We've landed the steering for a side-by-side off-road vehicle, 20,000 sets a year. It's a tilt steering column assembly: the wheel, its column, and the shafts to the assist unit and on from there to the rack. Drivers come in all sizes, wear gloves and haul themselves out by the wheel. They want to set its height from the seat, anywhere over at least 20 degrees, with no more than 150 N at the rim, and it mustn't drop on their knees. Once set, it must hold 400 N on the rim from any side, down to -20 °C. 150 N m anywhere along the steering line mustn't leave a permanent twist. The output may run 15% fast or slow at most, at any setting. No rattle, and expect mud and pressure washing.

The frame holds the column on two 8 mm shoulder screws in line, with 101 mm between its bush faces. It also has a free M8 lug, 87 mm ahead of that pivot line and 213 mm below it (along and square to the column at its normal setting). The assist unit's input stub ends about 90 mm ahead of the pivot line and 35 mm below it, pointing 38 degrees off the column. From its output stub to the rack's is about 295 mm, with either stub up to 25 degrees out of line. All stubs are 18 mm with the vehicle maker's own 34-tooth serration, module 0.5, and a groove for an M8 cross bolt. They want an M8 thread on each side of the column, 62 mm up from the pivot, for a shroud. The wheel may sweep 400 mm, with the rim no more than 350 mm up the column from the pivot line, and the set must stay under 6 kg.

Aim for $130 a set to make. We're an ordinary vehicle-parts firm: machining, presswork, fabrication, moulding and finishing in house, with foundries, forges, heat treaters and catalogue suppliers nearby.

## Design

**What the driver does to it**

Three loads set the sizes. The first is 150 N m of twist. The second is a driver leaning on the rim with 400 N, which tries to fold the tilt. The third is the same 400 N sideways, which tries to wrench the column out of the frame. The rim's plane ends up 292 mm from the pivot line, so the sideways push makes 400 × 0.292 = 117 N m there.

**The joint goes on the pivot line**

The assist unit's stub points 38° off the column. One universal joint at that angle would make the output swing between cos 38° = 0.79 and 1.27 times the wheel's speed, far outside 15%. Two joints with a short link between them share the bend.

The upper joint's centre lies exactly on the pivot line, so tilting only bends it. With the joint 50 mm off that line, 25° of tilt would move it about 22 mm, and the shaft would need a sliding spline that wears and rattles.

The link is 74 mm between joint centres. The second joint stays at 23°, while the first runs from 8° with the wheel up to 31° with it down. The link's yokes are welded in phase, so near the middle of the tilt the two errors largely cancel.

**Holding the tilt**

A friction clamp on a slotted plate can stop anywhere, but its grip depends on muddy faces, and the wheel drops when it is released. A toothed quadrant holds hard, but only in steps, and it also needs a lifting spring. A locking gas spring lifts, holds and stops anywhere in one sealed unit.

It runs from the frame's lug to a bracket on the column, with its bolt 166 mm along from the pivot and 52 mm off the axis. Its 60 mm stroke gives 25° of tilt. Its arm about the pivot is 122 mm with the wheel up and 151 mm with it down. A spring of 200 N rising to 250 N therefore takes 200 × 122/292 = 84 N to 250 × 151/292 = 129 N at the rim, before the column's weight helps.

A stiffer spring would lock harder, since the lock against pushing grows with the gas charge. But 300 N rising to 375 N would need 194 N at the rim. I keep the 200 N push and widen the piston instead. With this push a 28 mm tube locks only 1100 N when pushed, and about 950 N at −20 °C, while 400 N on the rim can ask 1145 N. In a 40 mm tube the same gas presses on a piston 37 mm across instead of 25 mm, which gives 1100 × (37/25)² = 2400 N. I specify at least 2000 N. This spring is dearer and some 240 g heavier. With the wheel right down it still clears the column by more than 50 mm and the pressed lever's knob by about 20 mm.

A small lever in the spring's head opens the valve. With 5 mm from pivot to pin and about 48 mm to the middle of the knob, 70 N on the pin is 7 N on a finger.

**A column that is wide at the frame**

The 117 N m goes into two pivots 97 mm apart, at 1.2 kN each. That is why the column's lower end is a fork 100 mm wide. An aluminium casting would save welding, but its long bearing bore needs cores, and a knock that bends steel may crack it. I use 3 mm mild steel sheet for the fork, a gusset across it and the spring bracket. They are welded to a 25 × 2 mm S355 tube. If the tube alone took the sideways bending just above the gusset, 124 mm from the pivot, it would see 400 × (292 − 124)/770 mm³ = 87 MPa.

Presswork wants bend radii of about one thickness, reliefs at the bends, and holes clear of them. Welding pulls the parts about, so the bush seats and pivot holes are finished in line afterwards.

**The shaft inside**

The steering shaft runs in two flanged bushes lined with bronze and PTFE, 130 mm apart. Ball bearings would turn more freely, but they cost more and need better seals against mud, and a steering shaft turns slowly. The cost aim settles it.

A shoulder and a circlip hold the shaft endways, and a wave washer takes up the float and the welded length's scatter. The wheel's hub sits on a 1:10 taper, pulled tight by an M12 nut, so it has no play.

The lower end copies the vehicle's 18 mm serration, so one yoke design fits both it and the assist unit's output stub. The waist for the cross bolt is 13.4 mm, the weakest section: 16 × 150,000/(π × 13.4³) = 317 MPa of shear, or 550 MPa equivalent. S355 would yield, so this shaft is toughened 42CrMo4, and its yoke is clamped on, not welded.

**Bars and yokes that need no heat treatment**

The yokes are S355 forgings with drafted arms, 45 mm wide as forged. Their eyes are reamed for bought 16 mm needle cups, which are staked in. Bars and inner yokes are the same steel, so they weld without preheat or temper, which serves the cost aim.

With a joint at 25°, torque in the long bar peaks at 150/cos 25° = 166 N m. An 18 mm bar then has 145 MPa of shear, or 250 MPa equivalent, against a yield of 345 MPa. A 16 mm bar would reach 357 MPa and yield. Spigots centre the bars in the yokes, and shoulders set the length.

**The wheel**

The rim is 342 mm across and its centre is 8 mm off the shaft, so it sweeps 358 mm. A ring of 14 mm steel rod would weigh about 1.2 kg before any spokes. A die-cast aluminium ring of U section weighs about 0.63 kg, and its three spokes come in the same shot, cast round the steel hub. Casting asks for draft and fillets. Self-skinning polyurethane foam moulded over it gives a warm, closed grip 32 to 41 mm thick. A polypropylene cover snaps onto the hub over the nut.

**Bought parts and assembly**

The gas spring with its release head, needle cups, seals, bushes, washers, circlip, rivet nuts and fasteners are catalogue parts.

1. Weld and paint the two shafts, thread in the crosses, press in the cups and stake them.
2. Weld the housing, finish its bores, paint it, then set the rivet nuts and bushes.
3. Clamp the short shaft to the steering shaft, slide this in from below, and fit the upper washer and circlip.
4. Fit the wheel, nut and cover, then bolt on the gas spring.

**Against the brief**

- **Tilt:** met, 25° against 20°, at any setting. It takes one hand on the lever and one on the wheel. The spring lifts the wheel while the lever is held, so it doesn't drop. Reach to the lever in gloves has to be tried.
- **Effort:** met at the spring's nominal force, 129 N at worst, square to the column. With friction, tolerance and heat its push must stay under 150 × 292/151 = 290 N.
- **Holding 400 N:** met by calculation in the gas spring. Square to the column it asks 400 × 292/122 = 957 N of the spring. In the worst direction, through the middle of the grip at the rim's far side, the arm is 334 mm and the demand 1095 N. The weight of wheel and column makes at most 6 N m about the pivot, which adds 6/0.122 = 49 N, so about 1145 N in all. At −20 °C the 2000 N lock falls to about 2000 × 950/1100 = 1727 N, which is enough. The fork, wheel and welds have still to be worked out for 400 N, sideways too. The room for the 40 mm tube between the frame's lug and the column has to be checked in the vehicle.
- **150 N m:** met by calculation in the steering shaft and bars. With the 31° joint's bending, 150 × tan 31° = 90 N m, the shaft's waist sees at most 669 MPa against a yield of 750 MPa. Yokes, crosses, needle cups, wheel and welds are to be tested. The weld toes are the weak spot: with a joint at 25° their skin may just reach yield, so beads must run out smoothly, without undercut.
- **Even speed:** estimated within 9% at the ends of the tilt; to be tested. That counts only as far as the assist unit: one stub 25° out of line beyond it could make 1.09/cos 25° = 1.20, over the 15%. The vehicle maker must give the stubs' directions, to set the yokes' phase.
- **Rattle:** missed at the fork, the rest to be tested. The wave washer removes end play, but a pull above roughly 65 N moves the wheel 0.6 mm; a shim picked for each housing must cut that travel. The fork also has 1 mm of side play between the frame's bush faces, so it can knock. A second wave washer, on one of the shoulder screws, must fill that gap before release; the force it needs on rough ground has to be worked out, and the vehicle maker must say how wide the bush faces are and how far the 101 mm varies.
- **Space:** met, 358 mm swept of 400, and the rim ends 312 mm up the column from the pivot line, of 350.
- **Mass:** met by calculation, about 5.5 kg against 6 kg, before weld beads and paint; the first set must be weighed.
- **Frame, stubs and shroud threads:** met. The fork is 100 mm wide between the bush faces, the serrations match, and M8 rivet nuts sit at 62 mm. The long shaft's joints are 240 mm apart, so stubs 295 mm apart end inside its yokes. The clamp bolt for the assist unit's input stub isn't in the set; it is added in the vehicle.
- **Mud and washing:** to be tested. Square cut edges under paint are a likely place for rust, so they must be rounded first.
- **Cost:** not costed; quotes for 20,000 sets a year must settle the $130. Plain bushes, unhardened S355 and catalogue joint bearings serve it; the 40 mm gas spring works against it.

Staked cups can't be changed singly, so a worn joint means a new shaft.

The model still lacks the second wave washer at the fork.

design.py (build123d, millimetres) builds the pieces and their assembly, and ends with product, the parts list, where each made piece names the folder of its shop programs. Its other words: bodies: what moves as one, the first standing still; joins: how the copies of a body hold; joints: a tree, each at 0 in the pose drawn; flexible: thin and springy; loops: pins that close a linkage; followers: pushed along until they touch; order: each copy with the way it comes from, and how far; show: about six seconds of the product at work; stands: false if it is held, hung or bolted down; mounted: what a wall, door or bench holds; beside: lies by the product; part_of: the larger machine; yearly: how many are made in a year; spec: the ratings, loads, sizes and flows of such a product. Part 1 of 2:

FILE: design.py
"""Tilt steering column set of a side-by-side vehicle: wheel, welded column, locking gas spring and two jointed shafts."""
from functools import cache
from math import cos, exp, pi, radians, sin, tan

from build123d import *


UP = (Align.CENTER, Align.CENTER, Align.MIN)
DOWN = (Align.CENTER, Align.CENTER, Align.MAX)

RAKE, PIVOT_Z, ROLL = 23.4, 35.5, 9
# The output yoke lies on the axis of the assist unit's stub. Over the tilt the first joint bends 8 to 31 degrees, the second 23 in nearly the same plane,
# so that the link's yokes, welded in phase, even the speed to 2% in the middle and 9% at the ends
LINK_BEND, LINK_YAW, OUTPUT_BEND, OUTPUT_YAW = 13.5, -8, 20, 11
LONG_AT, LONG_YAW, SLEEVE_YAW, PINCH_DROOP = (105, -60, 22.5), 71, 11, 10

# Serrations: the maker's own, which the stubs of the assist unit and the rack must share
MODULE, TEETH, FLANK = 0.5, 34, 25
SPLINE_D, NECK_D, SPLINE_BORE, SPLINE_PLAY, SPLINE_MOUTH, SPLINE_LEAD = 18, 15.6, 16.2, 0.08, 19.5, 2

# Steering shaft: places along the column, from the tilt pivot
SHAFT_D, SHAFT_PLAY, SHAFT_START = 20, 0.04, 30
SHOULDER_D, SHOULDER_X, SHOULDER_L, SHOULDER_CONE = 22, 66, 9, 2
HOB_ROOM, NECK_R, WAIST_L, WAIST_D = 6, 2.5, 5, 13.4  # the waist lets the pinch bolt, and the yoke, slide 1.5 each way
TAPER, TAPER_L, WHEEL_THREAD, WHEEL_PITCH, WHEEL_STUD, RELIEF_W = 1 / 10, 17, 12, 1.25, 18.5, 2.5  # the nut draws the hub onto the taper
WASHER_D, WASHER_T, SHIM_T = 28, 2, 1
WAVE_BORE, WAVE_T, WAVE_H, WAVE_PRESS = 20.3, 0.3, 0.9, 0.2  # 1.8 high when free; it holds the circlip down on the upper thrust washer
CLIP_T, CLIP_GROOVE, CLIP_SLOT, CLIP_EDGE = 1.2, 19, 1.3, 1.5  # DIN 471
BUSH_D, BUSH_L, BUSH_FLANGE, BUSH_T = 23, 11.5, 30, 1.5

# Housing: MAG welded like the shafts, all drawn without their beads
TUBE_D, TUBE_L, COLLAR_D, COLLAR_L = 25, 108, 32, 19
TUBE_WALL, SOCKET, SEAT_L, COLLAR_BORE = 2, 3, 12, 22.5
THRUST = BUSH_T + WASHER_T
WAVE_X = SHOULDER_X + SHOULDER_L + SHIM_T
LOWER_X = WAVE_X + WAVE_H + THRUST
TUBE_X = LOWER_X + COLLAR_L - SOCKET
UPPER_X = TUBE_X + TUBE_L - SOCKET + COLLAR_L
CLIP_X = UPPER_X + THRUST
HUB_X = CLIP_X + CLIP_T + CLIP_EDGE
SHEET, BEND_R = 3, 3
FORK_W, FORK_TOP, FORK_BOTTOM, FORK_TIP = 100, 20, -30, -20
PIVOT_HOLE = 8  # H8, for the frame's two ISO 7379 shoulder screws 8 h8, which turn in its bushes
RIVET_HOLE, RIVET_X = 11, 62  # M8 rivet nuts
RELIEF_X, WALL_X, WALL_ANGLE, WALL_L = 68, 76, 40, 52.5
CHEEK = [(FORK_TIP, FORK_BOTTOM, 0), (FORK_TIP, -6, 30), (-2, FORK_TOP, 25), (WALL_X, FORK_TOP, 0), (WALL_X, -FORK_TOP, 0), (RELIEF_X, -FORK_TOP, 3), (RELIEF_X, FORK_BOTTOM, 0)]
WALL_HOLE = (21, 2, 26, 16)  # along the wall, height, length, width
WEB_NOTCH = [(-4, 22, 25), (FORK_TIP, 42, 0)]
WEB_END = [(RELIEF_X, 40, 3), (84, 40, 3), (122, 13, 1.5)]
SADDLE = [(68, FORK_BOTTOM + SHEET + 0.5, 3), (68, -12.4, 1.5), (61.6, -11.6, 15), (WALL_L, -4.6, 8)]  # each wall's end wraps under the tube
STAY_X, STAY_W, STAY_TOP, STAY_END = 88, 26, -12, 110  # a tab of the web, bent up and welded to the lower collar
WINDOW = (41, 44, 60, 8)  # middle, length, width, corner
RIB = (76, 36, 6, 3)  # place, length, width, height
GUSSET_X, GUSSET_END, GUSSET_APEX = 58, 121.5, 112
BRACKET_X, BRACKET_W, BOLT_AT, BOLT_HOLE = 135, 28, (31, 52), 8.2
EAR = [(0, 10, 0), (8, 10, 0), (8, 7.3, 0), (36, 7.3, 3), (42.5, 62, 10), (22, 62, 10), (16, 37, 6), (0, 37, 0)]

# Universal joints: 16 x 42 over the cups
CUP_D, CUP_SPAN = 16, 42
CUP_L, CUP_FLOOR, CUP_WALL, CUP_FIT = 8, 1.47, 1.5, 0.04
STAKES, STAKE_ARC, STAKE_W = 4, 26, 0.7
TRUNNION_D, TRUNNION_EDGE, CROSS_SPAN, STUB_D, STUB_SPAN, CROSS_BALL, ROOT_R = 9, 0.7, 39, 11.5, 23.6, 17, 0.6
YOKE_W, YOKE_GAP, EYE_R, DRAFT, EDGE_R, STOCK = 45, 29, 12.5, 3.5, 1.5, 1.5
SPOT_D, SPOT_Y, EYE_LEAD = 20, 21.8, 0.4
FLARE_X, FLARE = -2, 18  # the arms open toward their tips to let the cross in
SLEEVE_L, PINCH_L, LINK_YOKE_L, BAR_YOKE_L = 62, 47, 33, 38
CLAMP_D, LUG_R, BOLT_OFFSET, SEAT_Y, SEAT_D, SLIT, OUTPUT_SLIT = 26, 9, 11, 11, 19, 2, 7
BOLT_D, BOLT_CLEAR, SLEEVE_BOLT_X, PINCH_BOLT_X = 8, 9, 47, 37  # M8; the output yoke gets its bolt on the vehicle
BAR_D = 18
BASE_D, LINK_D, LINK_SPAN, LONG_SPAN = 32, 21, 74, 240
SPIGOT_D, SPIGOT_L, SPIGOT_PLAY, SPIGOT_LEAD = 14, 8, 0.04, 0.8

# Wheel: heights from the hub's underside
RIM_R, GRIP_R, RIM_Y, RIM_Z = 154, 17, 8, 65
SCALLOP_PITCH, SCALLOP, SEAM_ANGLES, SEAM_R = 15, 1, (27, -15), 0.7
THUMB_AT, THUMB_W, THUMB, REST_AT, REST = 31, 9, 3.5, 10, 1
HUB_D = 30
HUB_L, HUB_HEX, HEX_Z, HUB_TAPER_L, HUB_GROOVE_D, HUB_GROOVE_Z = 40, 32, (11, 22), 22, 28.4, (33, 37)
SPLINE_END = HUB_X + HUB_L - 1.5
SHAFT_END = SPLINE_END + WHEEL_STUD
DISH_D, DISH_Z, DISH_TOP, SEAM_Z = 42, 4, 36, 42
POD = [(0, 51, 250), (44, 46, 120), (79, 36, 8), (79, -17, 8), (25, -48, 14), (22, -79, 8)]
SPOKE_ROOT, BLEND = 82, 12
SPOKE = [(0, 5, 45, 52, 26), (23, 1, 45, 56.5, 23), (43, -5, 50, 60.5, 23), (66, -12, 64, 64.5, 21)]  # out, aside, width, height, thickness
FRAME_Z, FRAME_SPOKE, FRAME_ROOT, FRAME_END, BOSS_D, BOSS_Z, BOSS_TOP = 70, 26, 38, 165, 50, 9, 24
FRAME_TOP = [(0, BOSS_TOP), (26, BOSS_TOP), (79, 52.5), (135, FRAME_Z), (200, FRAME_Z)]
FRAME_UNDER = [(0, 14), (26, 14), (79, 43.5), (135, 60), (200, 60)]
RING_W, RING_H, CHANNEL_W, CHANNEL_H = 20, 17, 7, 9
DECK_Z, WELL_D, COVER_WALL, COVER_SQUEEZE = 52, 48, 2.5, 0.3
COVER_RIB_T, COVER_RIB_Z, COVER_RIBS_X, COVER_RIBS_Y = 1.6, DECK_Z + 0.5, (-66, -30, 30, 66), (-62, -44, -24, 24)
SNAP, SNAP_T, SNAP_L, SNAP_W = 0.7, 1.2, 3.5, 11
COVER_TOP, COVER_CROWN, COVER_STEP, NECK_W, NECK_Z = 63, 800, 52, 32, (39.5, 56)

# Gas spring: places along it, from the frame eye
STRUT_ANGLE, STRUT_L = 32.5, 300
STROKE, STROKE_OUT, TILT, LEVER_SWING = 60, 20, (-8.9, 16), 22  # as drawn it is locked 20 short of fully out
STRUT_D, ROD_D, STRUT_TUBE, EYE_D = 40, 10, (18, 191), 8.1  # the wide piston locks harder for the same push
CAP_D, CAP_L = 43, 41
CAP_GRIP, CRIMP_Z, CRIMP_R = 0.45, 12, 0.8  # the cap's bead sits in the tube's crimp
HEAD_L, HEAD_W, HEAD_EYE_W, LEVER_X, LEVER_PIVOT, ROD_IN_HEAD = 40, 17, 21.6, 24, 5, 8
PIVOT_SLEEVE_D = 12  # the head bolt clamps it between the ears, and the head turns on it
LEVER_D, KNOB_Y, KNOB_L, KNOB_D, KNOB_EDGE = 6, 28, 31, (19, 26), 3
KNOB_THREAD, KNOB_CORE, THREAD_SPARE, DOG_D = 16, 23, 2, 4  # the knob tightens with its bore's floor on the lever's dog point


def outline(corners):
    """A face through corners (x, y, radius), drawn anticlockwise."""
    if sum(a[0] * b[1] - b[0] * a[1] for a, b in zip(corners, corners[1:] + corners[:1])) < 0:
        corners = corners[::-1]
    with BuildLine() as line:
        FilletPolyline([c[:2] for c in corners], radius=[c[2] for c in corners], close=True)
    return Face(line.wire())


def both_sides(corners):
    """Corners on one side of the x axis, and their images on the other."""
    return corners + [(x, -y, r) for x, y, r in reversed(corners) if y]


def serration(play=0.0):
    """The outline of the shaft's teeth; with play, of the broached bore."""
    pitch_r = MODULE * TEETH / 2
    low, high = (SPLINE_BORE / 2, SPLINE_D / 2 + 1.5 * play) if play else (pitch_r - 1.25 * MODULE, SPLINE_D / 2)
    half = lambda r: (pi * MODULE / 4 + play / 2 - (r - pitch_r) * tan(radians(FLANK))) / pitch_r
    flanks = [(low, -half(low)), (high, -half(high)), (high, half(high)), (low, half(low))]
    return [(r * cos(a + 2 * pi * k / TEETH), r * sin(a + 2 * pi * k / TEETH)) for k in range(TEETH) for r, a in flanks]


def turned(profile, arc=360):
    """A solid of revolution about z through points (radius, z)."""
    with BuildPart() as part:
        with BuildSketch(Plane.XZ):
            Polygon(*profile, align=None)
        revolve(axis=Axis.Z, revolution_arc=arc)
    return part.part


# ---- Wheel

def grip(angle):
    """The rim's section at an angle: finger scallops and a thumb swell on the inside, the outside stays round."""
    depth = SCALLOP if angle > THUMB_AT + THUMB_W else SCALLOP / 4 if angle < -THUMB_AT else 0
    r = GRIP_R - depth * (1 - cos(2 * pi * angle / SCALLOP_PITCH)) / 2
    r += sum(swell * exp(-((angle - middle) / THUMB_W) ** 2) for middle, swell in ((THUMB_AT, THUMB), (REST_AT, -REST)))
    out = Vector(cos(radians(angle)), sin(radians(angle)))
    return Plane(out * (RIM_R + GRIP_R - r) + (0, RIM_Y, RIM_Z), x_dir=(0, 0, 1), z_dir=(-out.Y, out.X, 0)), r


def pod(inset=0.0):
    """The outline of the wheel's centre."""
    corners = POD[1:] + [(-x, y, r) for x, y, r in reversed(POD)]
    wire = outline(corners).outer_wire()
    return Face(wire.offset_2d(-inset) if inset else wire)


def spoke(reach, lean):
    """A foam spoke along x that flares into the rim."""
    with BuildPart() as part:
        for out, aside, width, z, thick in SPOKE:
            with BuildSketch(Plane.YZ.offset(SPOKE_ROOT + out * reach)), Locations((aside * lean, z)):
                RectangleRounded(width, thick, 0.42 * thick)
        loft()
        fillet(part.faces().sort_by(Axis.X)[0].edges(), 1.5)
    return part.part


def below(profile):
    """All that lies under a dished face."""
    return turned([(0, -40), *profile, (profile[-1][0], -40)])


def ring_channel():
    """The hollow of the ring's U section."""
    w = CHANNEL_W / 2
    return Pos(0, RIM_Y, FRAME_Z) * turned([(RIM_R + x, z) for x, z in ((-w - 1, 0), (-w, 2 - CHANNEL_H), (2 - w, -CHANNEL_H), (w - 2, -CHANNEL_H), (w, 2 - CHANNEL_H), (w + 1, 0))])


def hub_blank():
    with BuildPart() as part:
        with BuildSketch(Plane.XY.offset(HEX_Z[0])):  # the hexagon keys it in the casting
            RegularPolygon(HUB_HEX / 2, 6, major_radius=False)
        extrude(amount=HEX_Z[1] - HEX_Z[0])
        Cylinder(HUB_D / 2, HUB_L, align=UP)
        fillet(part.edges(Select.NEW), 0.4)
    return part.part


def make_wheel_hub():
    r, small, (low, high) = HUB_D / 2, (SHAFT_D - TAPER * HUB_TAPER_L) / 2, HUB_GROOVE_Z
    with BuildPart() as part:
        add(hub_blank())
        chamfer(part.edges().group_by(Axis.Z)[-1], 1)
        add(turned([(0, 0), (SHAFT_D / 2, 0), (small, HUB_TAPER_L), (0, HUB_TAPER_L + small)]), mode=Mode.SUBTRACT)  # taper seat
        with BuildSketch():
            Polygon(*serration(SPLINE_PLAY), align=None)
        extrude(amount=HUB_L, mode=Mode.SUBTRACT)
        add(turned([(HUB_GROOVE_D / 2, low), (r, low), (r, high), (HUB_GROOVE_D / 2, high)]), mode=Mode.SUBTRACT)  # for the cover's catches
    return part.part


@cache
def armature_blank():
    with BuildPart() as part:  # three spokes, boss and ring under the foam
        with BuildSketch(Plane.XY.offset(FRAME_Z)):
            w, root = FRAME_SPOKE / 2, FRAME_ROOT / 2
            half = [(root - 4, root + 7, 8), (root + 10, root - 2, 12), (SPOKE_ROOT - 10, w, 40), (FRAME_END - 1, w, 0), (FRAME_END - 1, -w, 0), (SPOKE_ROOT - 10, -w, 40),
                    (root - 2, 2 - root, 8), (w, 10 - SPOKE_ROOT, 40), (w, RIM_Y - RIM_R, 0)]
            add(outline(half + [(-x, y, r) for x, y, r in reversed(half)]))
        extrude(amount=BOSS_Z - FRAME_Z, taper=1.5)
        add(below(FRAME_TOP), mode=Mode.INTERSECT)
        add(below(FRAME_UNDER), mode=Mode.SUBTRACT)
        with Locations((0, 0, BOSS_Z)):
            Cone(BOSS_D / 2 - 3, BOSS_D / 2, BOSS_TOP - BOSS_Z, align=UP)
        w = RING_W / 2
        with Locations((0, RIM_Y, FRAME_Z)):
            add(turned([(RIM_R + x, z) for x, z in ((-w, 0), (0.5 - w, 5 - RING_H), (5 - w, -RING_H), (w - 5, -RING_H), (w - 0.5, 5 - RING_H), (w, 0))]))
        with Locations((FRAME_END, 0, FRAME_Z)):  # pad of the gate
            Box(6, FRAME_SPOKE - 1, 3, align=(Align.MAX, Align.CENTER, Align.MAX))
        add(ring_channel(), mode=Mode.SUBTRACT)
    return part.part


def make_armature():
    return armature_blank() - hub_blank()


@cache
def covering_blank():
    with BuildPart() as rim:
        for step in range(-24, 25):
            plane, r = grip(step * SCALLOP_PITCH / 4)
            with BuildSketch(plane):
                Circle(r)
        sweep(path=Edge.make_circle(RIM_R, Plane((0, RIM_Y, RIM_Z)), -90, 90), multisection=True)
        add(spoke(1, 1))
        fillet(rim.edges(Select.NEW), BLEND)
        for plane, r in map(grip, SEAM_ANGLES):
            with Locations(plane):
                Torus(r, SEAM_R, rotation=(0, 0, 40), mode=Mode.SUBTRACT)
        mirror(about=Plane.YZ)
        add(spoke(0.87, 0).rotate(Axis.Z, -90))
        fillet(rim.edges(Select.NEW), BLEND)
    with BuildPart() as part:
        with BuildSketch(Plane.XY.offset(DISH_Z)):  # dish
            Circle(DISH_D / 2)
        for z, inset in ((DISH_TOP, 0.5), (SEAM_Z, 0)):
            with BuildSketch(Plane.XY.offset(z)):
                add(pod(inset))
        loft(ruled=True)
        fillet(part.edges().filter_by_position(Axis.Z, DISH_TOP - 0.1, DISH_TOP + 0.1), 4)
        extrude(Pos(0, 0, SEAM_Z) * pod(COVER_WALL + 0.4), DECK_Z - SEAM_Z, taper=9)  # deck under the cover
        for turn in (0, 180, -90):  # necks of the spokes
            with BuildSketch(Plane.YZ.rotated((0, 0, turn)).offset(SPOKE_ROOT - 12)), Locations((0, sum(NECK_Z) / 2)):
                RectangleRounded(NECK_W, NECK_Z[1] - NECK_Z[0], 3)
            extrude(amount=14)
        add(rim.part)
        with Locations((0, 0, BOSS_TOP)):  # well for the hub's top and the nut
            Cone(WELL_D / 2 - 1, WELL_D / 2, DECK_Z + 1 - BOSS_TOP, align=UP, mode=Mode.SUBTRACT)
    return part.part


@cache
def make_covering():
    return covering_blank() - armature_blank() - Cylinder(HUB_D / 2, BOSS_Z + 1, align=UP)


@cache
def cover_body(inset):
    """The cover's outside, or the room inside it: a crowned pad with a raised band at each end."""
    with BuildPart() as part:
        for taper, reach in ((8, None), (3, COVER_STEP + 0.7 * inset)):
            with BuildPart(mode=Mode.PRIVATE) as pad:
                extrude(Pos(0, 0, SEAM_Z + 0.3) * pod(inset + 0.2 * (not reach)), COVER_TOP - SEAM_Z + 2, taper=taper)
                with Locations(Location((0, 0, COVER_TOP - COVER_CROWN + 1.5 * bool(reach)), (90, 0, 0))):
                    Sphere(COVER_CROWN - inset, rotation=(0, 0, -90), mode=Mode.INTERSECT)
                fillet(pad.faces().filter_by(GeomType.SPHERE).edges(), 3.4 - inset)
                if reach:
                    extrude(Plane.XZ * outline([(-reach + 1, 40, 0), (reach - 1, 40, 0), (reach + 2, 75, 0), (-reach - 2, 75, 0)]), 100, both=True, mode=Mode.SUBTRACT)
            add(pad.part)
    return part.part


def snap_windows(length):
    with BuildPart() as part, Locations((0, 0, HUB_GROOVE_Z[1])):
        Box(length, SNAP_W, HUB_L - HUB_GROOVE_Z[1], align=UP)
    return part.part


def snap_collar():
    """A collar that fits over the hub; the bars under its two windows spring into the hub's groove."""
    r, tip = HUB_D / 2 + 0.15, HUB_GROOVE_Z[1] - SNAP_L
    height = COVER_TOP - COVER_WALL - tip
    with BuildPart() as part:
        with Locations((0, 0, tip)):
            Cone(r + SNAP_T, r + SNAP_T + 0.25, height, align=UP)
            Cone(r + 0.3, r - 1.2, SNAP_L, align=UP, mode=Mode.SUBTRACT)  # lead-in
        with BuildSketch(Plane.XY.offset(tip)):
            Circle(r)
            Rectangle(HUB_D - 2 * SNAP, 2 * HUB_D, mode=Mode.INTERSECT)
        extrude(amount=height, taper=0.6, mode=Mode.SUBTRACT)
        add(snap_windows(2 * HUB_D), mode=Mode.SUBTRACT)
    return part.part


def cover_ribs():
    """Ribs from skirt to skirt, which keep the cover from warping as it cools."""
    with BuildPart() as part:
        for plane, places in ((Plane.XZ, COVER_RIBS_X), (Plane.YZ, COVER_RIBS_Y)):
            with BuildSketch(plane), Locations([(place, COVER_RIB_Z) for place in places]):
                Trapezoid(COVER_RIB_T, COVER_TOP - COVER_RIB_Z, 89, rotation=180, align=(Align.CENTER, Align.MAX))
            extrude(amount=SPOKE_ROOT, both=True)
    return part.part


@cache
def make_centre_cover():
    with BuildPart() as part:
        add(cover_body(0))
        add(cover_body(COVER_WALL) - cover_ribs(), mode=Mode.SUBTRACT)
        for turn in (0, 180, -90):  # it straddles the spokes' necks, and presses into their foam
            with BuildSketch(Plane.YZ.rotated((0, 0, turn)).offset(SPOKE_ROOT - 13)), Locations((0, SEAM_Z)):
                Trapezoid(NECK_W + 2, NECK_Z[1] - COVER_SQUEEZE - SEAM_Z, 88, align=(Align.CENTER, Align.MIN))
            extrude(amount=14, mode=Mode.SUBTRACT)
        add(snap_collar())
    return part.part


# ---- Column

TAPER_X, TAPER_END = HUB_X + SHAFT_PLAY / TAPER, HUB_X + TAPER_L
# Round-cornered necks (diameter, floor from, floor to): the pinch bolt's waist and two run-outs for the hob
NECKS = [(WAIST_D, SLEEVE_BOLT_X - WAIST_L / 2, SLEEVE_BOLT_X + WAIST_L / 2), (NECK_D, SHOULDER_X - NECK_R - HOB_ROOM, SHOULDER_X - NECK_R),
         (NECK_D, TAPER_END + NECK_R, TAPER_END + NECK_R + HOB_ROOM)]
SERRATED = [(SHAFT_START, NECKS[1][1]), (NECKS[2][2], SPLINE_END)]


def make_steering_shaft():
    journal, tip, neck, d = (SHAFT_D - SHAFT_PLAY) / 2, SPLINE_D / 2, NECK_D / 2, WHEEL_THREAD / 2
    root, clip = d - 0.8, CLIP_X + CLIP_T
    with BuildPart() as part:
        add(turned([(0, SHAFT_START), (neck, SHAFT_START), (tip, SHAFT_START + SPLINE_LEAD), (tip, SHOULDER_X), (SHOULDER_D / 2, SHOULDER_X + SHOULDER_CONE),
                    (SHOULDER_D / 2, SHOULDER_X + SHOULDER_L), (journal, SHOULDER_X + SHOULDER_L),
                    (journal, clip - CLIP_SLOT), (CLIP_GROOVE / 2, clip - CLIP_SLOT), (CLIP_GROOVE / 2, clip), (journal, clip),
                    (journal, TAPER_X), (tip, HUB_X + (SHAFT_D - SPLINE_D) / TAPER), (tip, SPLINE_END - SPLINE_LEAD), (neck, SPLINE_END),
                    (root, SPLINE_END), (root, SPLINE_END + RELIEF_W), (d, SPLINE_END + RELIEF_W), (d, SHAFT_END - 1), (d - 1, SHAFT_END), (0, SHAFT_END)]))
        for size, start, end in NECKS:
            with BuildSketch(Plane.XZ), Locations((size / 2 + NECK_R, (start + end) / 2)):
                SlotCenterToCenter(end - start, 2 * NECK_R, rotation=90)
            revolve(axis=Axis.Z, mode=Mode.SUBTRACT)
        for start, end in SERRATED:
            with BuildSketch(Plane.XY.offset(start)):
                Circle(SHAFT_D / 2)
                Polygon(*serration(), align=None, mode=Mode.SUBTRACT)
            extrude(amount=end - start, mode=Mode.SUBTRACT)
    return part.part


def make_tube():
    with BuildPart() as part:
        Cylinder(TUBE_D / 2, TUBE_L, align=UP)
        Hole(TUBE_D / 2 - TUBE_WALL)
    return part.part

def make_collar():
    with BuildPart() as part:
        Cylinder(COLLAR_D / 2, COLLAR_L, align=UP)
        chamfer(part.edges().filter_by(GeomType.CIRCLE), 0.8)
        with Locations((0, 0, COLLAR_L)):  # socket for the tube
            CounterBoreHole(COLLAR_BORE / 2, TUBE_D / 2 + 0.1, SOCKET)
        with Locations(Rot(180, 0, 0)):  # seat of the bush, H7
            CounterSinkHole(BUSH_D / 2, BUSH_D / 2 + BUSH_T, SEAT_L, counter_sink_angle=90)
    return part.part


WALL = Pos(WALL_X, FORK_W / 2 - SHEET - BEND_R) * Rot(0, 0, -WALL_ANGLE) * Pos(0, BEND_R + SHEET) * Plane.XZ.location  # outer face of the far wall
WALL_EDGE = [(0, FORK_TOP, 0), (0, -FORK_TOP, 0), (5, -FORK_TOP, 3), (9, FORK_BOTTOM + SHEET + 0.5, 3), *SADDLE, (WALL_L, FORK_TOP, 2)]

STAY_SLOT = [(STAY_X - 2, STAY_W / 2, 1.4), (STAY_X - 2, STAY_W / 2 + SHEET, 1.4), (STAY_END, STAY_W / 2 + SHEET, 4)]


def channel(width, depth):
    """The section of a U bent from sheet, standing on its back."""
    w = width / 2
    return outline([(-w, depth, 0), (-w, 0, BEND_R + SHEET), (w, 0, BEND_R + SHEET), (w, depth, 0),
                    (w - SHEET, depth, 0), (w - SHEET, SHEET, BEND_R), (SHEET - w, SHEET, BEND_R), (SHEET - w, depth, 0)])


def make_fork():
    with BuildPart() as part:
        with BuildSketch(Plane.YZ.offset(FORK_TIP)), Locations((0, FORK_BOTTOM)):
            add(channel(FORK_W, FORK_TOP - FORK_BOTTOM))
        extrude(amount=WALL_X - FORK_TIP)
        with BuildSketch(Plane.XZ):  # cheeks
            add(outline(CHEEK))
            Circle(PIVOT_HOLE / 2, mode=Mode.SUBTRACT)
            with Locations((RIVET_X, 0)):
                Circle(RIVET_HOLE / 2, mode=Mode.SUBTRACT)
        extrude(amount=FORK_W, both=True, mode=Mode.INTERSECT)
        with BuildSketch(Plane.XY.offset(FORK_BOTTOM)):  # the web runs on under the walls
            add(outline(both_sides([(RELIEF_X - 1, 44, 0), (RELIEF_X, 44, 0), *WEB_END])))
        extrude(amount=SHEET)
        with BuildSketch(Plane.XY.offset(FORK_BOTTOM)):  # room for the joint
            add(outline(both_sides(WEB_NOTCH)))
            with Locations((WINDOW[0], 0)):
                RectangleRounded(*WINDOW[1:])
            add(outline(both_sides([(STAY_X, STAY_W / 2, 0), *STAY_SLOT])))
        extrude(amount=SHEET, mode=Mode.SUBTRACT)
        with BuildPart(mode=Mode.PRIVATE) as stay:
            near, far, web = STAY_X + BEND_R, STAY_X + BEND_R + SHEET, FORK_BOTTOM + SHEET
            with BuildSketch(Plane.XZ):
                add(outline([(STAY_X - 0.5, FORK_BOTTOM, 0), (far, FORK_BOTTOM, BEND_R + SHEET), (far, STAY_TOP, 0), (near, STAY_TOP, 0), (near, web, BEND_R), (STAY_X - 0.5, web, 0)]))
            extrude(amount=STAY_W / 2, both=True)
            Cylinder(COLLAR_D / 2 + 0.1, 2 * STAY_END, rotation=(0, 90, 0), mode=Mode.SUBTRACT)
        for z, mode in ((FORK_BOTTOM + SHEET, Mode.ADD), (FORK_BOTTOM, Mode.SUBTRACT)):  # stiffening rib
            with BuildSketch(Plane.XY.offset(z)), Locations((RIB[0], 0)):
                SlotOverall(RIB[1] + 2 * RIB[3], RIB[2] + 2 * RIB[3], rotation=90)
            extrude(amount=RIB[3], taper=45, mode=mode)
        with BuildPart(mode=Mode.PRIVATE) as wall:  # the cheek's end is bent in to the tube
            with BuildSketch(Plane(WALL)):
                add(outline(WALL_EDGE))
                with Locations(WALL_HOLE[:2]):
                    SlotOverall(*WALL_HOLE[2:], mode=Mode.SUBTRACT)
            extrude(amount=SHEET)
            with BuildSketch(Plane.YZ.offset(WALL_X)), Locations((FORK_W / 2 - SHEET / 2, 0)):
                Rectangle(SHEET, 2 * FORK_TOP)
            revolve(axis=Axis((WALL_X, FORK_W / 2 - SHEET - BEND_R, 0), (0, 0, -1)), revolution_arc=WALL_ANGLE)
        add([stay.part, wall.part, wall.part.mirror(Plane.XZ)])
    return part.part


def gusset_outline():
    y = FORK_W / 2 - SHEET - 0.2
    corner = WALL_X + BEND_R * tan(radians(WALL_ANGLE / 2))
    end = y - (GUSSET_END - 3 - corner) * tan(radians(WALL_ANGLE))
    return both_sides([(GUSSET_APEX, 0, 12), (GUSSET_X, y - 5, 1.5), (GUSSET_X, y, 1.5), (corner, y, BEND_R), (GUSSET_END - 3, end, 1.5), (GUSSET_END + 3, end - 1, 1.5)])


def make_gusset():
    with BuildPart() as part:
        with BuildSketch():
            add(outline(gusset_outline()))
        extrude(amount=SHEET)
    return part.part


def make_spring_bracket():
    with BuildPart() as part:
        with BuildSketch():
            add(channel(BRACKET_W, 45), rotation=-90)
        extrude(amount=70)
        with BuildSketch(Plane.XZ):
            add(outline(EAR))
            with Locations(BOLT_AT):
                Circle(BOLT_HOLE / 2, mode=Mode.SUBTRACT)
        extrude(amount=BRACKET_W, both=True, mode=Mode.INTERSECT)
        Cylinder(TUBE_D / 2 + 0.1, 2 * SHEET, rotation=(0, 90, 0), mode=Mode.SUBTRACT)  # saddle on the tube
    return part.part


# ---- Jointed shafts. A yoke's pin is y, its hub lies along x, and its dies part on z = 0.

def fork_forging(shoulder, floor, high):
    """Two drafted arms with round eyes. shoulder: the back in plan; floor: depth of the throat; high: half the height of the back."""
    w, g, tip = YOKE_W / 2, YOKE_GAP / 2, -EYE_R - 2
    with BuildPart() as part:
        with BuildSketch():
            add(outline(both_sides([(floor, g, 11), (FLARE_X, g, 6), (tip, g + (FLARE_X - tip) * tan(radians(FLARE)), 0), (tip, w, 0), *shoulder])))
        extrude(amount=high + 1, taper=DRAFT)
        with BuildSketch(Plane.XZ):
            add(outline([(-EYE_R, -1, 0), (-EYE_R, EYE_R, EYE_R), (6, EYE_R, 20), (floor - 4, high, 20), (SLEEVE_L, high, 0), (SLEEVE_L, -1, 0)]))
        extrude(amount=YOKE_W, both=True, mode=Mode.INTERSECT)
        top = part.faces().filter_by(lambda f: f.normal_at().Z > 0.5)
        fillet([e for e in top.edges() if sum(e in f.edges() for f in top) == 1 and e.center().Z > 1], EDGE_R)
        mirror(about=Plane.XY)
    return part.part


def round_hub(start, end, d):
    """A round along x whose ends are drafted from the parting."""
    lean = d / 2 * tan(radians(DRAFT))
    with BuildPart() as part:
        with BuildSketch(Plane.XZ):
            add(outline(both_sides([(start - lean, 0, 0), (start + lean, d, 0), (end - lean, d, 0), (end + lean, 0, 0)])))
        extrude(amount=d, both=True)
        Cylinder(d / 2, 3 * end, rotation=(0, 90, 0), mode=Mode.INTERSECT)
        fillet(part.edges().filter_by(GeomType.LINE, reverse=True), EDGE_R)
    return part.part


def clamp_forging(fork, start, length, bolt_x):
    """A fork with a round hub and the lug of the pinch bolt."""
    with BuildPart() as lug:
        with BuildSketch(), Locations((bolt_x, 0)):
            Rectangle(2 * LUG_R + 6, CLAMP_D - 0.4)
        extrude(amount=BOLT_OFFSET + LUG_R + 1, taper=DRAFT)
        with BuildSketch(Plane.XZ), Locations((bolt_x, 0)):
            add(outline([(-LUG_R - 1.2, 0, 0), (LUG_R + 1.2, 0, 0), (LUG_R - 0.5, BOLT_OFFSET + LUG_R, LUG_R - 0.5), (0.5 - LUG_R, BOLT_OFFSET + LUG_R, LUG_R - 0.5)]))
        extrude(amount=CLAMP_D, both=True, mode=Mode.INTERSECT)
        fillet([e for f in lug.faces() if abs(f.normal_at().Y) > 0.9 for e in f.edges() if e.center().Z > 1], EDGE_R)
    with BuildPart() as part:
        add(fork)
        add(round_hub(start, length + STOCK, CLAMP_D))
        fillet(part.edges(Select.NEW), 4)
        add(lug.part)
    return part.part


@cache
def sleeve_yoke_forging():
    return clamp_forging(fork_forging([(33, YOKE_W / 2, 17)], 25, 13.5), 29, SLEEVE_L, SLEEVE_BOLT_X)


@cache
def pinch_yoke_forging():
    return clamp_forging(fork_forging([(18, YOKE_W / 2, 14), (30, 9, 4)], 23, 13.5), 25, PINCH_L, PINCH_BOLT_X)


@cache
def link_yoke_forging():
    return fork_forging([(LINK_YOKE_L, YOKE_W / 2, 6)], 25, 14)


@cache
def bar_yoke_forging():
    return fork_forging([(22, YOKE_W / 2, 16), (34, 12, 4)], 25, 13.5) + round_hub(28, BAR_YOKE_L - 1, BASE_D)


def bored(forging, hub):
    """A yoke with its eyes spot-faced, chamfered and reamed in line, and the section hub cut through its hub."""
    r = CUP_D / 2
    with BuildPart() as part:
        add(forging)
        with Locations(Rot(90, 0, 0), Rot(-90, 0, 0)):
            add(turned([(0, 0), (r, 0), (r, SPOT_Y - EYE_LEAD), (r + EYE_LEAD, SPOT_Y), (SPOT_D / 2, SPOT_Y), (SPOT_D / 2, YOKE_W), (0, YOKE_W)]), mode=Mode.SUBTRACT)
        with BuildSketch(Plane.YZ.offset(CUP_D)):
            add(hub)
        extrude(amount=SLEEVE_L, mode=Mode.SUBTRACT)
    return part.part


def clamp_yoke(forging, length, bolt_x, slit=SLIT):
    with BuildPart() as part:
        add(bored(forging, Face(Wire.make_polygon(serration(SPLINE_PLAY)))))
        split(bisect_by=Plane.YZ.offset(length), keep=Keep.BOTTOM)
        with Locations(Plane.YZ.offset(length)):  # lead-in for the stub
            Cone(SPLINE_MOUTH / 2 - SPLINE_LEAD, SPLINE_MOUTH / 2, SPLINE_LEAD, align=DOWN, mode=Mode.SUBTRACT)
        with Locations((CUP_D, 0, 0)):
            Box(SLEEVE_L, slit, CLAMP_D, align=(Align.MIN, Align.CENTER, Align.MIN), mode=Mode.SUBTRACT)
        with Locations(Location((bolt_x, 0, BOLT_OFFSET), (-90, 0, 0))):  # one ear is tapped M8, the other clear; the bolt breaks into the bore to lie in the stub's groove
            Cylinder(BOLT_D / 2, 2 * CLAMP_D, mode=Mode.SUBTRACT)
            Cylinder(BOLT_CLEAR / 2, CLAMP_D, align=UP, mode=Mode.SUBTRACT)
            with Locations((0, 0, SEAT_Y)):
                Cylinder(SEAT_D / 2, CLAMP_D, align=UP, mode=Mode.SUBTRACT)
    return part.part


def staked(yoke):
    """Once the cups are in, a punch drives lugs from each eye's rim down onto their chamfers."""
    r, top, w = CUP_D / 2, CUP_SPAN / 2, STAKE_W
    dent = [(r - 0.1, top + 0.2), (r + w, top + 0.2), (r + w, YOKE_W / 2), (r - 0.1, YOKE_W / 2)]
    lug = [(r + 0.3, top + 0.02 - w), (r, top + 0.02 - w), (r - w, top + 0.02), (r - w, top + 0.2), (r + 0.3, top + 0.2)]
    with BuildPart() as part:
        add(yoke)
        for profile, mode in ((dent, Mode.SUBTRACT), (lug, Mode.ADD)):
            with Locations(Rot(90, 0, 0), Rot(-90, 0, 0)), PolarLocations(0, STAKES, 45 - STAKE_ARC / 2):
                add(turned(profile, STAKE_ARC), mode=mode)
    return part.part


def make_sleeve_yoke():
    return staked(clamp_yoke(sleeve_yoke_forging(), SLEEVE_L, SLEEVE_BOLT_X))


def make_pinch_yoke():
    return staked(clamp_yoke(pinch_yoke_forging(), PINCH_L, PINCH_BOLT_X))


def make_output_yoke():
    return staked(clamp_yoke(pinch_yoke_forging(), PINCH_L, PINCH_BOLT_X, OUTPUT_SLIT))


def make_link_yoke():
    return staked(bored(link_yoke_forging(), Circle(SPIGOT_D / 2)))


def make_bar_yoke():
    return staked(bored(bar_yoke_forging(), Circle(SPIGOT_D / 2)))


def welded_bar(d, length, edge=0):
    """A bar of that length between its shoulders, with a spigot for a yoke at each end."""
    with BuildPart() as part:
        Cylinder(d / 2, length)
        if edge:
            chamfer(part.edges().filter_by(GeomType.CIRCLE), edge)
        Cylinder((SPIGOT_D - SPIGOT_PLAY) / 2, length + 2 * SPIGOT_L)
        ends = part.edges().group_by(Axis.Z)
        chamfer(ends[0] + ends[-1], SPIGOT_LEAD)
    return part.part


def make_long_bar():
    return welded_bar(BAR_D, LONG_SPAN - 2 * BAR_YOKE_L)


def make_short_bar():
    return welded_bar(LINK_D, LINK_SPAN - 2 * LINK_YOKE_L, 1)


def cross_with(arm):
    """A ball with four arms of the profile arm."""
    with BuildPart() as trunnion:
        with BuildSketch(Plane.XZ):
            add(outline([(0, 0, 0), (STUB_D / 2, 0, 0), *arm]))
        revolve(axis=Axis.Z)
    with BuildPart() as part:
        Sphere(CROSS_BALL / 2, rotation=(0, 0, 45))
        with PolarLocations(0, 4), Locations(Rot(0, 90, 0)):
            add(trunnion.part)
    return part.part


def make_cross():
    r, end = TRUNNION_D / 2, CROSS_SPAN / 2
    return cross_with([(STUB_D / 2, STUB_SPAN / 2, 0), (r, STUB_SPAN / 2, ROOT_R), (r, end - TRUNNION_EDGE, 0), (r - TRUNNION_EDGE, end, 0), (0, end, 0)])


# ---- Gas spring's cap and knob

def make_sleeve_cap():
    r = STRUT_D / 2
    with BuildPart() as part:
        with BuildSketch(Plane.XZ):
            add(outline([(ROD_D / 2 + 0.5, 0, 0), (r - CAP_GRIP, 0, 2), (r, 2 - CAP_L, 0), (CAP_D / 2 + 0.4, 2 - CAP_L, 0),
                         (CAP_D / 2 - 0.3, 2, 3.5), (ROD_D / 2 + 0.5, 2, 0)]))
        revolve(axis=Axis.Z)
        with Locations((0, 0, -CRIMP_Z)):
            Torus(r, CRIMP_R)
    return part.part


def knob_blank():
    with BuildPart() as part:
        for z, d in zip((0, KNOB_L), KNOB_D):
            with BuildSketch(Plane.XY.offset(z)) as section:
                Circle(d / 2)
                with PolarLocations(0.85 * d, 6):  # flutes
                    Circle(0.4 * d, mode=Mode.SUBTRACT)
                fillet(section.vertices(), 0.15 * d)
        loft(ruled=True)
        fillet(part.edges().group_by(Axis.Z)[-1], KNOB_EDGE)
        Cone(2.5, 2.3, KNOB_CORE, align=UP, mode=Mode.SUBTRACT)
    return part.part


def make_knob():
    with BuildPart() as part:
        add(knob_blank())
        Cylinder(LEVER_D / 2, KNOB_THREAD, align=UP, mode=Mode.SUBTRACT)  # tapped M6
    return part.part


# ---- Bought parts

def ring(outside, bore, length):
    return turned([(bore / 2, 0), (outside / 2, 0), (outside / 2, length), (bore / 2, length)])


def hexagon(flats, height, bore=0):
    with BuildPart() as part:
        with BuildSketch():
            RegularPolygon(flats / 2, 6, major_radius=False)
        extrude(amount=height)
        add(turned([(bore / 2, 0), (flats / 2, 0), (flats * 0.6, flats / 15), (flats * 0.6, height - flats / 15), (flats / 2, height), (bore / 2, height)]), mode=Mode.INTERSECT)
    return part.part


def make_flange_bolt(length):
    return hexagon(13, 8.1) + turned([(0, 2.3), (6.4, 2.3), (9, 1.2), (9, 0), (4, 0), (4, 0.6 - length), (3.4, -length), (0, -length)])


def make_flange_nut():
    return hexagon(13, 8, 8) + turned([(4, 2.3), (6.4, 2.3), (9, 1.2), (9, 0), (4, 0)])


def make_wheel_nut():
    return hexagon(18, 13.8, WHEEL_THREAD) + turned([(WHEEL_THREAD / 2, 3.3), (8.9, 3.3), (13, 1.8), (13, 0), (WHEEL_THREAD / 2, 0)])


def make_wave_washer():
    rise = (WAVE_H + WAVE_PRESS - WAVE_T) / 2
    inner, outer = (Edge.make_spline([(d / 2 * cos(a), d / 2 * sin(a), rise + rise * cos(3 * a)) for a in (radians(10 * i) for i in range(36))], periodic=True) for d in (WAVE_BORE, WASHER_D))
    with BuildPart() as part:
        extrude(Face.make_surface_from_curves(inner, outer), amount=WAVE_T, dir=(0, 0, 1))
    return part.part


def make_circlip():
    r = CLIP_GROOVE / 2
    with BuildPart() as part:
        with BuildSketch():
            with Locations((0, 0.5)):
                Circle(r + 2.1)
            Rectangle(11.6, 2 * r, align=(Align.CENTER, Align.MAX))  # lugs
            Circle(r + 4, mode=Mode.INTERSECT)
            Circle(r, mode=Mode.SUBTRACT)
            Rectangle(3.6, 2 * r, align=(Align.CENTER, Align.MAX), mode=Mode.SUBTRACT)
            with Locations((-3.8, -10.9), (3.8, -10.9)):
                Circle(1, mode=Mode.SUBTRACT)
        extrude(amount=CLIP_T)
    return part.part


def make_rivet_nut():
    return turned([(4.5, 1.5), (8, 1.5), (8.5, 1), (8.5, 0), (5.5, 0), (5.5, -12.9), (4, -12.9), (4, -5), (4.5, -5)])


def make_bush():
    """Rolled from strip, with an open joint."""
    r, outside, end = SHAFT_D / 2, BUSH_D / 2, BUSH_T - BUSH_L
    with BuildPart() as part:
        with BuildSketch(Plane.XZ):
            add(outline([(r, BUSH_T, 0.9 * BUSH_T), (BUSH_FLANGE / 2, BUSH_T, 0), (BUSH_FLANGE / 2, 0, 0), (outside, 0, 0), (outside, end + 0.6, 0), (outside - 0.22, end, 0), (r, end, 0)]))
        revolve(axis=Axis.Z)
        Box(0.28, BUSH_FLANGE, 3 * BUSH_L, align=(Align.CENTER, Align.MAX, Align.CENTER), mode=Mode.SUBTRACT)
    return part.part


def make_cup():
    r, race, top, lip = (CUP_D + CUP_FIT) / 2, CUP_D / 2 - CUP_WALL, CUP_SPAN / 2, TRUNNION_D / 2 + 0.2
    return turned([(0, top - 0.4), (3, top - 0.4), (4, top), (r - STAKE_W, top), (r, top - STAKE_W), (r, top - CUP_L + 0.7), (r - 0.25, top - CUP_L), (lip, top - CUP_L),
                   (lip, top - CUP_L + 0.5), (race, top - CUP_L + 0.5), (race, top - CUP_FLOOR), (0, top - CUP_FLOOR)])


def make_needles():  # a cup's needles as one ring
    return Pos(0, 0, CUP_SPAN / 2 - CUP_L + 0.6) * ring(CUP_D - 2 * CUP_WALL - 0.04, TRUNNION_D, CUP_L - CUP_FLOOR - 0.7)


def make_spring_tube():  # a sealed unit: its piston, valve and stops stay undrawn
    r, (start, end) = STRUT_D / 2, STRUT_TUBE
    with BuildPart() as part:
        with BuildSketch(Plane.XZ):
            add(outline([(0, start, 0), (r, start, 7), (r, end, 2), (ROD_D / 2 + 0.05, end, 0), (ROD_D / 2 + 0.05, end - 22, 0), (r - 1.5, end - 22, 0), (r - 1.5, start + 8, 0), (0, start + 8, 0)]))
        revolve(axis=Axis.Z)
        with Locations((0, 0, end - CRIMP_Z)):
            Torus(r, CRIMP_R, mode=Mode.SUBTRACT)
        with BuildSketch(Plane.XZ):
            add(outline([(-9, start + 1, 0), (-9, -9.5, 8.9), (9, -9.5, 8.9), (9, start + 1, 0)]))
            Circle(EYE_D / 2, mode=Mode.SUBTRACT)
        extrude(amount=4, both=True)
        fillet([e for e in part.edges().filter_by(lambda e: abs(e.center().Y) > 3.9) if e.center().Z < start - 2], 0.8)
    return part.part


def make_spring_rod():
    inner, tip = STRUT_TUBE[1] - 30 - STROKE_OUT, STRUT_L - HEAD_L + ROD_IN_HEAD
    return turned([(0, inner), (ROD_D / 2, inner), (ROD_D / 2, tip), (2, tip), (2, tip - 12), (0, tip - 12)])


def make_release_pin():
    return Pos(0, 0, -LEVER_X - LEVER_D / 2) * Cylinder(1.95, 12, align=DOWN)


def make_release_head():
    with BuildPart() as part:
        with Locations((0, 0, -HEAD_L)):
            Box(HEAD_W, HEAD_W + 2, HEAD_L - 4, align=UP)
        fillet(part.edges().filter_by(Axis.Z), 4.5)
        Cylinder(HEAD_W / 2 + 1, HEAD_EYE_W, rotation=(90, 0, 0))
        Cylinder(PIVOT_SLEEVE_D / 2 + 0.05, HEAD_EYE_W, rotation=(90, 0, 0), mode=Mode.SUBTRACT)
        with Locations((0, 0, -HEAD_L)):
            Cylinder(ROD_D / 2, HEAD_L - LEVER_X, align=UP, mode=Mode.SUBTRACT)
        with Locations((0, -LEVER_PIVOT - LEVER_D / 2 - 0.3, LEVER_D / 2 + 0.02 - LEVER_X)):  # slot of the lever
            Box(LEVER_D + 0.4, HEAD_W + 2, 12.8, align=(Align.CENTER, Align.MIN, Align.MAX), mode=Mode.SUBTRACT)
        with Locations((0, -LEVER_PIVOT, -LEVER_X)):
            Cylinder(1.55, HEAD_W - 4, rotation=(0, 90, 0), mode=Mode.SUBTRACT)
            Cylinder(1.5, HEAD_W, rotation=(90, 0, 0), align=UP, mode=Mode.SUBTRACT)
    return part.part


def make_release_lever():
    with BuildPart() as part, Locations((0, -LEVER_PIVOT, -LEVER_X)):
        Cylinder(LEVER_D / 2, LEVER_PIVOT + KNOB_Y + KNOB_THREAD - THREAD_SPARE, rotation=(-90, 0, 0), align=UP)
        Cylinder(DOG_D / 2, LEVER_PIVOT + KNOB_Y + KNOB_CORE, rotation=(-90, 0, 0), align=UP)  # dog point
        Sphere(LEVER_D / 2 - 0.1)
        Cylinder(1.5, HEAD_W - 4.4, rotation=(0, 90, 0))
    return part.part


# ---- Places

COLUMN = Pos(0, 0, PIVOT_Z) * Rot(0, 0, 90) * Rot(0, -RAKE, 0)
AXIAL = COLUMN * Plane.YZ.location  # z along the column
TURNED = COLUMN * Rot(ROLL, 0, 0)
WHEEL = TURNED * Plane.YZ.offset(HUB_X).location
HEAD = COLUMN * Pos(BRACKET_X + BOLT_AT[0], 0, BOLT_AT[1]) * Rot(0, 90 + STRUT_ANGLE, 0)
STRUT = HEAD * Pos(0, 0, -STRUT_L)
FLIP, ACROSS = Rot(0, 0, 180), Rot(90, 0, 0)
CROSS_1 = TURNED * Rot(0, LINK_BEND, 0)
LINK = CROSS_1 * Rot(0, 0, LINK_YAW)
CROSS_2 = LINK * Pos(-LINK_SPAN, 0, 0) * Rot(0, 0, -OUTPUT_YAW)
LONG = Pos(LONG_AT) * Rot(0, 0, LONG_YAW)
CROSS_3, CROSS_4 = LONG * Rot(0, 0, SLEEVE_YAW), LONG * Pos(LONG_SPAN, 0, 0)
CROSSES = [CROSS_1, CROSS_2, CROSS_3, CROSS_4]
SLEEVE_YOKES = [TURNED * Rot(180, 0, 0), CROSS_3 * Rot(0, 180, 0)]

OUTPUT_YOKE, PINCH_YOKE = CROSS_2 * Rot(0, OUTPUT_BEND, 0) * FLIP, CROSS_4 * Rot(0, PINCH_DROOP, 0)
LINK_YOKES = [LINK * FLIP * ACROSS, LINK * Pos(-LINK_SPAN, 0, 0) * ACROSS]
BAR_YOKES = [LONG * ACROSS, CROSS_4 * FLIP * ACROSS]
TRUNNIONS = [cross * Rot(90 * k + 90, 0, 0) for cross in CROSSES for k in range(4)]
PINCH_BOLTS = [yoke * Location((x, SEAT_Y, BOLT_OFFSET), (-90, 0, 0)) for yoke, x in zip([*SLEEVE_YOKES, PINCH_YOKE], (SLEEVE_BOLT_X, SLEEVE_BOLT_X, PINCH_BOLT_X))]

COLLARS = [AXIAL * Pos(0, 0, LOWER_X), AXIAL * Pos(0, 0, UPPER_X) * Rot(180, 0, 0)]

if __name__ == "__main__":
    collar, bush, washer, rivet_nut = make_collar(), make_bush(), ring(WASHER_D, SHAFT_D, WASHER_T), make_rivet_nut()
    sleeve_yoke, link_yoke, bar_yoke = make_sleeve_yoke(), make_link_yoke(), make_bar_yoke()
    cross, cup, needles, seal, pinch_bolt = make_cross(), make_cup(), make_needles(), Torus(TRUNNION_D / 2 + 0.75, 0.75), make_flange_bolt(20)
    assembly = Compound(children=[
        COLUMN * make_fork(),  # Fork-1
        COLUMN * Pos(0, 0, TUBE_D / 2) * make_gusset(),  # Gusset-1
        COLUMN * Pos(BRACKET_X, 0, 0) * make_spring_bracket(),  # Spring bracket-1
        AXIAL * Pos(0, 0, TUBE_X) * make_tube(),  # Tube-1
        *[place * collar for place in COLLARS],  # Collar
        *[place * Rot(180, 0, 0) * bush for place in COLLARS],  # Bush
        *[place * Pos(0, 0, -THRUST) * washer for place in COLLARS],  # Thrust washer
        AXIAL * Pos(0, 0, WAVE_X - SHIM_T) * ring(WASHER_D, SHAFT_D, SHIM_T),  # Shim-1
        AXIAL * Pos(0, 0, WAVE_X - WAVE_PRESS / 2) * make_wave_washer(),  # Wave washer-1
        AXIAL * Pos(0, 0, CLIP_X) * make_circlip(),  # Circlip-1
        *[COLUMN * Location((RIVET_X, side * FORK_W / 2, 0), (-90 * side, 0, 0)) * rivet_nut for side in (-1, 1)],  # Rivet nut
        TURNED * Plane.YZ.location * make_steering_shaft(),  # Steering shaft-1
        WHEEL * make_wheel_hub(),  # Wheel hub-1
        WHEEL * make_armature(),  # Armature-1
        WHEEL * make_covering(),  # Covering-1
        WHEEL * make_centre_cover(),  # Centre cover-1
        WHEEL * Pos(0, 0, HUB_L) * make_wheel_nut(),  # Wheel nut-1
        *[place * sleeve_yoke for place in SLEEVE_YOKES],  # Sleeve yoke
        OUTPUT_YOKE * make_output_yoke(),  # Output yoke-1
        PINCH_YOKE * make_pinch_yoke(),  # Pinch yoke-1
        *[place * link_yoke for place in LINK_YOKES],  # Link yoke
        *[place * bar_yoke for place in BAR_YOKES],  # Bar yoke
        LINK * Plane.YZ.offset(-LINK_SPAN / 2).location * make_short_bar(),  # Short bar-1
        LONG * Plane.YZ.offset(LONG_SPAN / 2).location * make_long_bar(),  # Long bar-1
        *[place * Plane.YZ.location * cross for place in CROSSES],  # Cross
        *[place * cup for place in TRUNNIONS],  # Bearing cup
        *[place * needles for place in TRUNNIONS],  # Needles
        *[place * Pos(0, 0, (STUB_SPAN + CUP_SPAN) / 4 - CUP_L / 2) * seal for place in TRUNNIONS],  # Trunnion seal
        *[place * pinch_bolt for place in PINCH_BOLTS],  # Pinch bolt
        STRUT * make_spring_tube(),  # Gas spring tube-1
        STRUT * make_spring_rod(),  # Gas spring rod-1
        STRUT * Pos(0, 0, STRUT_TUBE[1]) * make_sleeve_cap(),  # Sleeve cap-1
        HEAD * Pos(0, 0, -HEAD_L - 5) * hexagon(16, 5, ROD_D),  # Jam nut-1
        HEAD * make_release_pin(),  # Release pin-1
        HEAD * make_release_head(),  # Release head-1
        HEAD * make_release_lever(),  # Release lever-1
        HEAD * Location((0, KNOB_Y, -LEVER_X), (-90, 0, 0)) * make_knob(),  # Knob-1
        HEAD * Location((0, BRACKET_W / 2 - SHEET, 0), (90, 0, 0)) * ring(PIVOT_SLEEVE_D, EYE_D, BRACKET_W - 2 * SHEET),  # Pivot sleeve-1
        HEAD * Location((0, BRACKET_W / 2, 0), (-90, 0, 0)) * make_flange_bolt(45),  # Head bolt-1
        HEAD * Location((0, -BRACKET_W / 2, 0), (90, 0, 0)) * make_flange_nut(),  # Head nut-1
    ])


# ---- Product

def at(place, *point):
    return list((place * Pos(point or (0, 0, 0))).position)


def way(place, *vector):
    return list((place * Pos(vector)).position - place.position)


def copies(name, numbers):
    return [f"{name}-{n}" for n in numbers]


def cups(name, joint, outer):
    """The two cups, needle sets or seals of a joint (0 to 3) that sit in its outer or its inner yoke."""
    return copies(name, (4 * joint + 2 - outer, 4 * joint + 4 - outer))


def hinge(name, on, place, axis, **more):
    return {"name": name, "type": "hinge", "on": on, "moves": name, "at": at(place), "axis": way(place, *axis), **more}


def put(copy, place, vector, travel, *others):
    return {"put": [copy, *others], "from": way(place, *vector), "travel": travel}


def threaded_in(copy, yoke, yoke_moves):
    """A cross is tilted into one eye of its yoke, and swung into the other; or the yoke over the cross."""
    tilt, moves = -25, [(-9, -12.2, 0), (-6, -3, 0), (-40, 0, 0)]
    frame = yoke * Rot(0, 0, 180 - tilt) if yoke_moves else yoke
    return {"put": [copy], "turn": {"at": at(yoke, 18, 11.8, 0), "axis": way(yoke, 0, 0, 1), "angle": -tilt if yoke_moves else tilt}, "path": [way(frame, *m) for m in moves]}


def joint_steps(j):
    steps = [threaded_in(f"Cross-{j + 1}", INNER[j][1], False), threaded_in(*OUTER[j], True)]
    for n in range(4 * j, 4 * j + 4):
        steps += [put(f"Trunnion seal-{n + 1}", TRUNNIONS[n], Z, 20), put(f"Bearing cup-{n + 1}", TRUNNIONS[n], Z, 20, f"Needles-{n + 1}")]
    return steps


def pose(steer, tilt, seconds, bend=0):
    return {"move": {"steer": steer, "tilt": tilt, "cross 3": -bend, "cross 4": bend}, "seconds": seconds}


def thread(male, d, pitch, start, end):
    return [{"male": male, "d": d, "pitch": pitch, "from": list(start), "to": list(end)}]


def flange_bolt(length, grams, lock=""):
    return {"bought": f"hex flange bolt M8 x {length}, class 8.8, zinc plated, DIN 6921{lock}", "material": "steel, class 8.8", "finish": "zinc steel", "grams": grams,
            "threads": thread(True, 8, 1.25, (0, 0, min(22 - length, -2.5)), (0, 0, -length))}


def made(material, finish, name, **more):
    return {name: {"folder": name.lower().replace(" ", "_"), "material": material, "finish": finish, **more}}


X, Y, Z = (1, 0, 0), (0, 1, 0), (0, 0, 1)
BACK, UNDER = (-1, 0, 0), (0, 0, -1)
INNER = list(zip(["Link yoke-1", "Link yoke-2", "Bar yoke-1", "Bar yoke-2"], LINK_YOKES + BAR_YOKES))
OUTER = [("Sleeve yoke-1", SLEEVE_YOKES[0]), ("Output yoke-1", OUTPUT_YOKE), ("Sleeve yoke-2", SLEEVE_YOKES[1]), ("Pinch yoke-1", PINCH_YOKE)]
MILD, WELDABLE, CARBON, ALLOY, BLACK = "mild steel S235", "structural steel S355", "steel C45", "alloy steel 42CrMo4", "black paint"
SPRING = f"lockable gas spring 10/40, stroke {STROKE}, 200 N rising to 250, rigid, locks at least 2000 N pushed and 3000 N pulled, {STRUT_L + STROKE_OUT} between eyes"
RELEASE = "gas spring release head M10x1 with 12.1 eye and lever, its M6 end with locking patch"
NEEDLE_CUP = "closed needle bearing 9 x 16 for a 16 x 42 universal joint"

product = {
    "name": "Tilt steering column set",
    "yearly": 20000,
    "part_of": "side-by-side vehicle",
    "stands": False,
    "mounted": ["Fork-1", "Gas spring tube-1"],
    "beside": ["Long bar-1"],
    "pieces": {
        **made(MILD, BLACK, "Fork"), **made(MILD, BLACK, "Gusset"), **made(MILD, BLACK, "Spring bracket"), **made(WELDABLE, BLACK, "Tube"), **made(MILD, BLACK, "Collar"),
        **made(ALLOY, "zinc steel", "Steering shaft", threads=thread(True, WHEEL_THREAD, WHEEL_PITCH, (0, 0, SPLINE_END + RELIEF_W), (0, 0, SHAFT_END))),
        **made(CARBON, "nickel", "Wheel hub"), **made("aluminium A380", "aluminium", "Armature"),
        # The foam is self-skinning polyurethane, black right through: it closes to a watertight skin on the mould's wall
        **made("foam", "#303034 rubber", "Covering"), **made("PP", "#303034 plastic", "Centre cover"),
        **made(WELDABLE, BLACK, "Sleeve yoke", set=True), **made(WELDABLE, BLACK, "Pinch yoke", set=True), **made(WELDABLE, BLACK, "Output yoke", set=True),
        **made(WELDABLE, BLACK, "Link yoke", set=True), **made(WELDABLE, BLACK, "Bar yoke", set=True),
        **made(WELDABLE, BLACK, "Short bar"), **made(WELDABLE, BLACK, "Long bar"), **made("case-hardening steel 16MnCr5", "blackened steel", "Cross"),
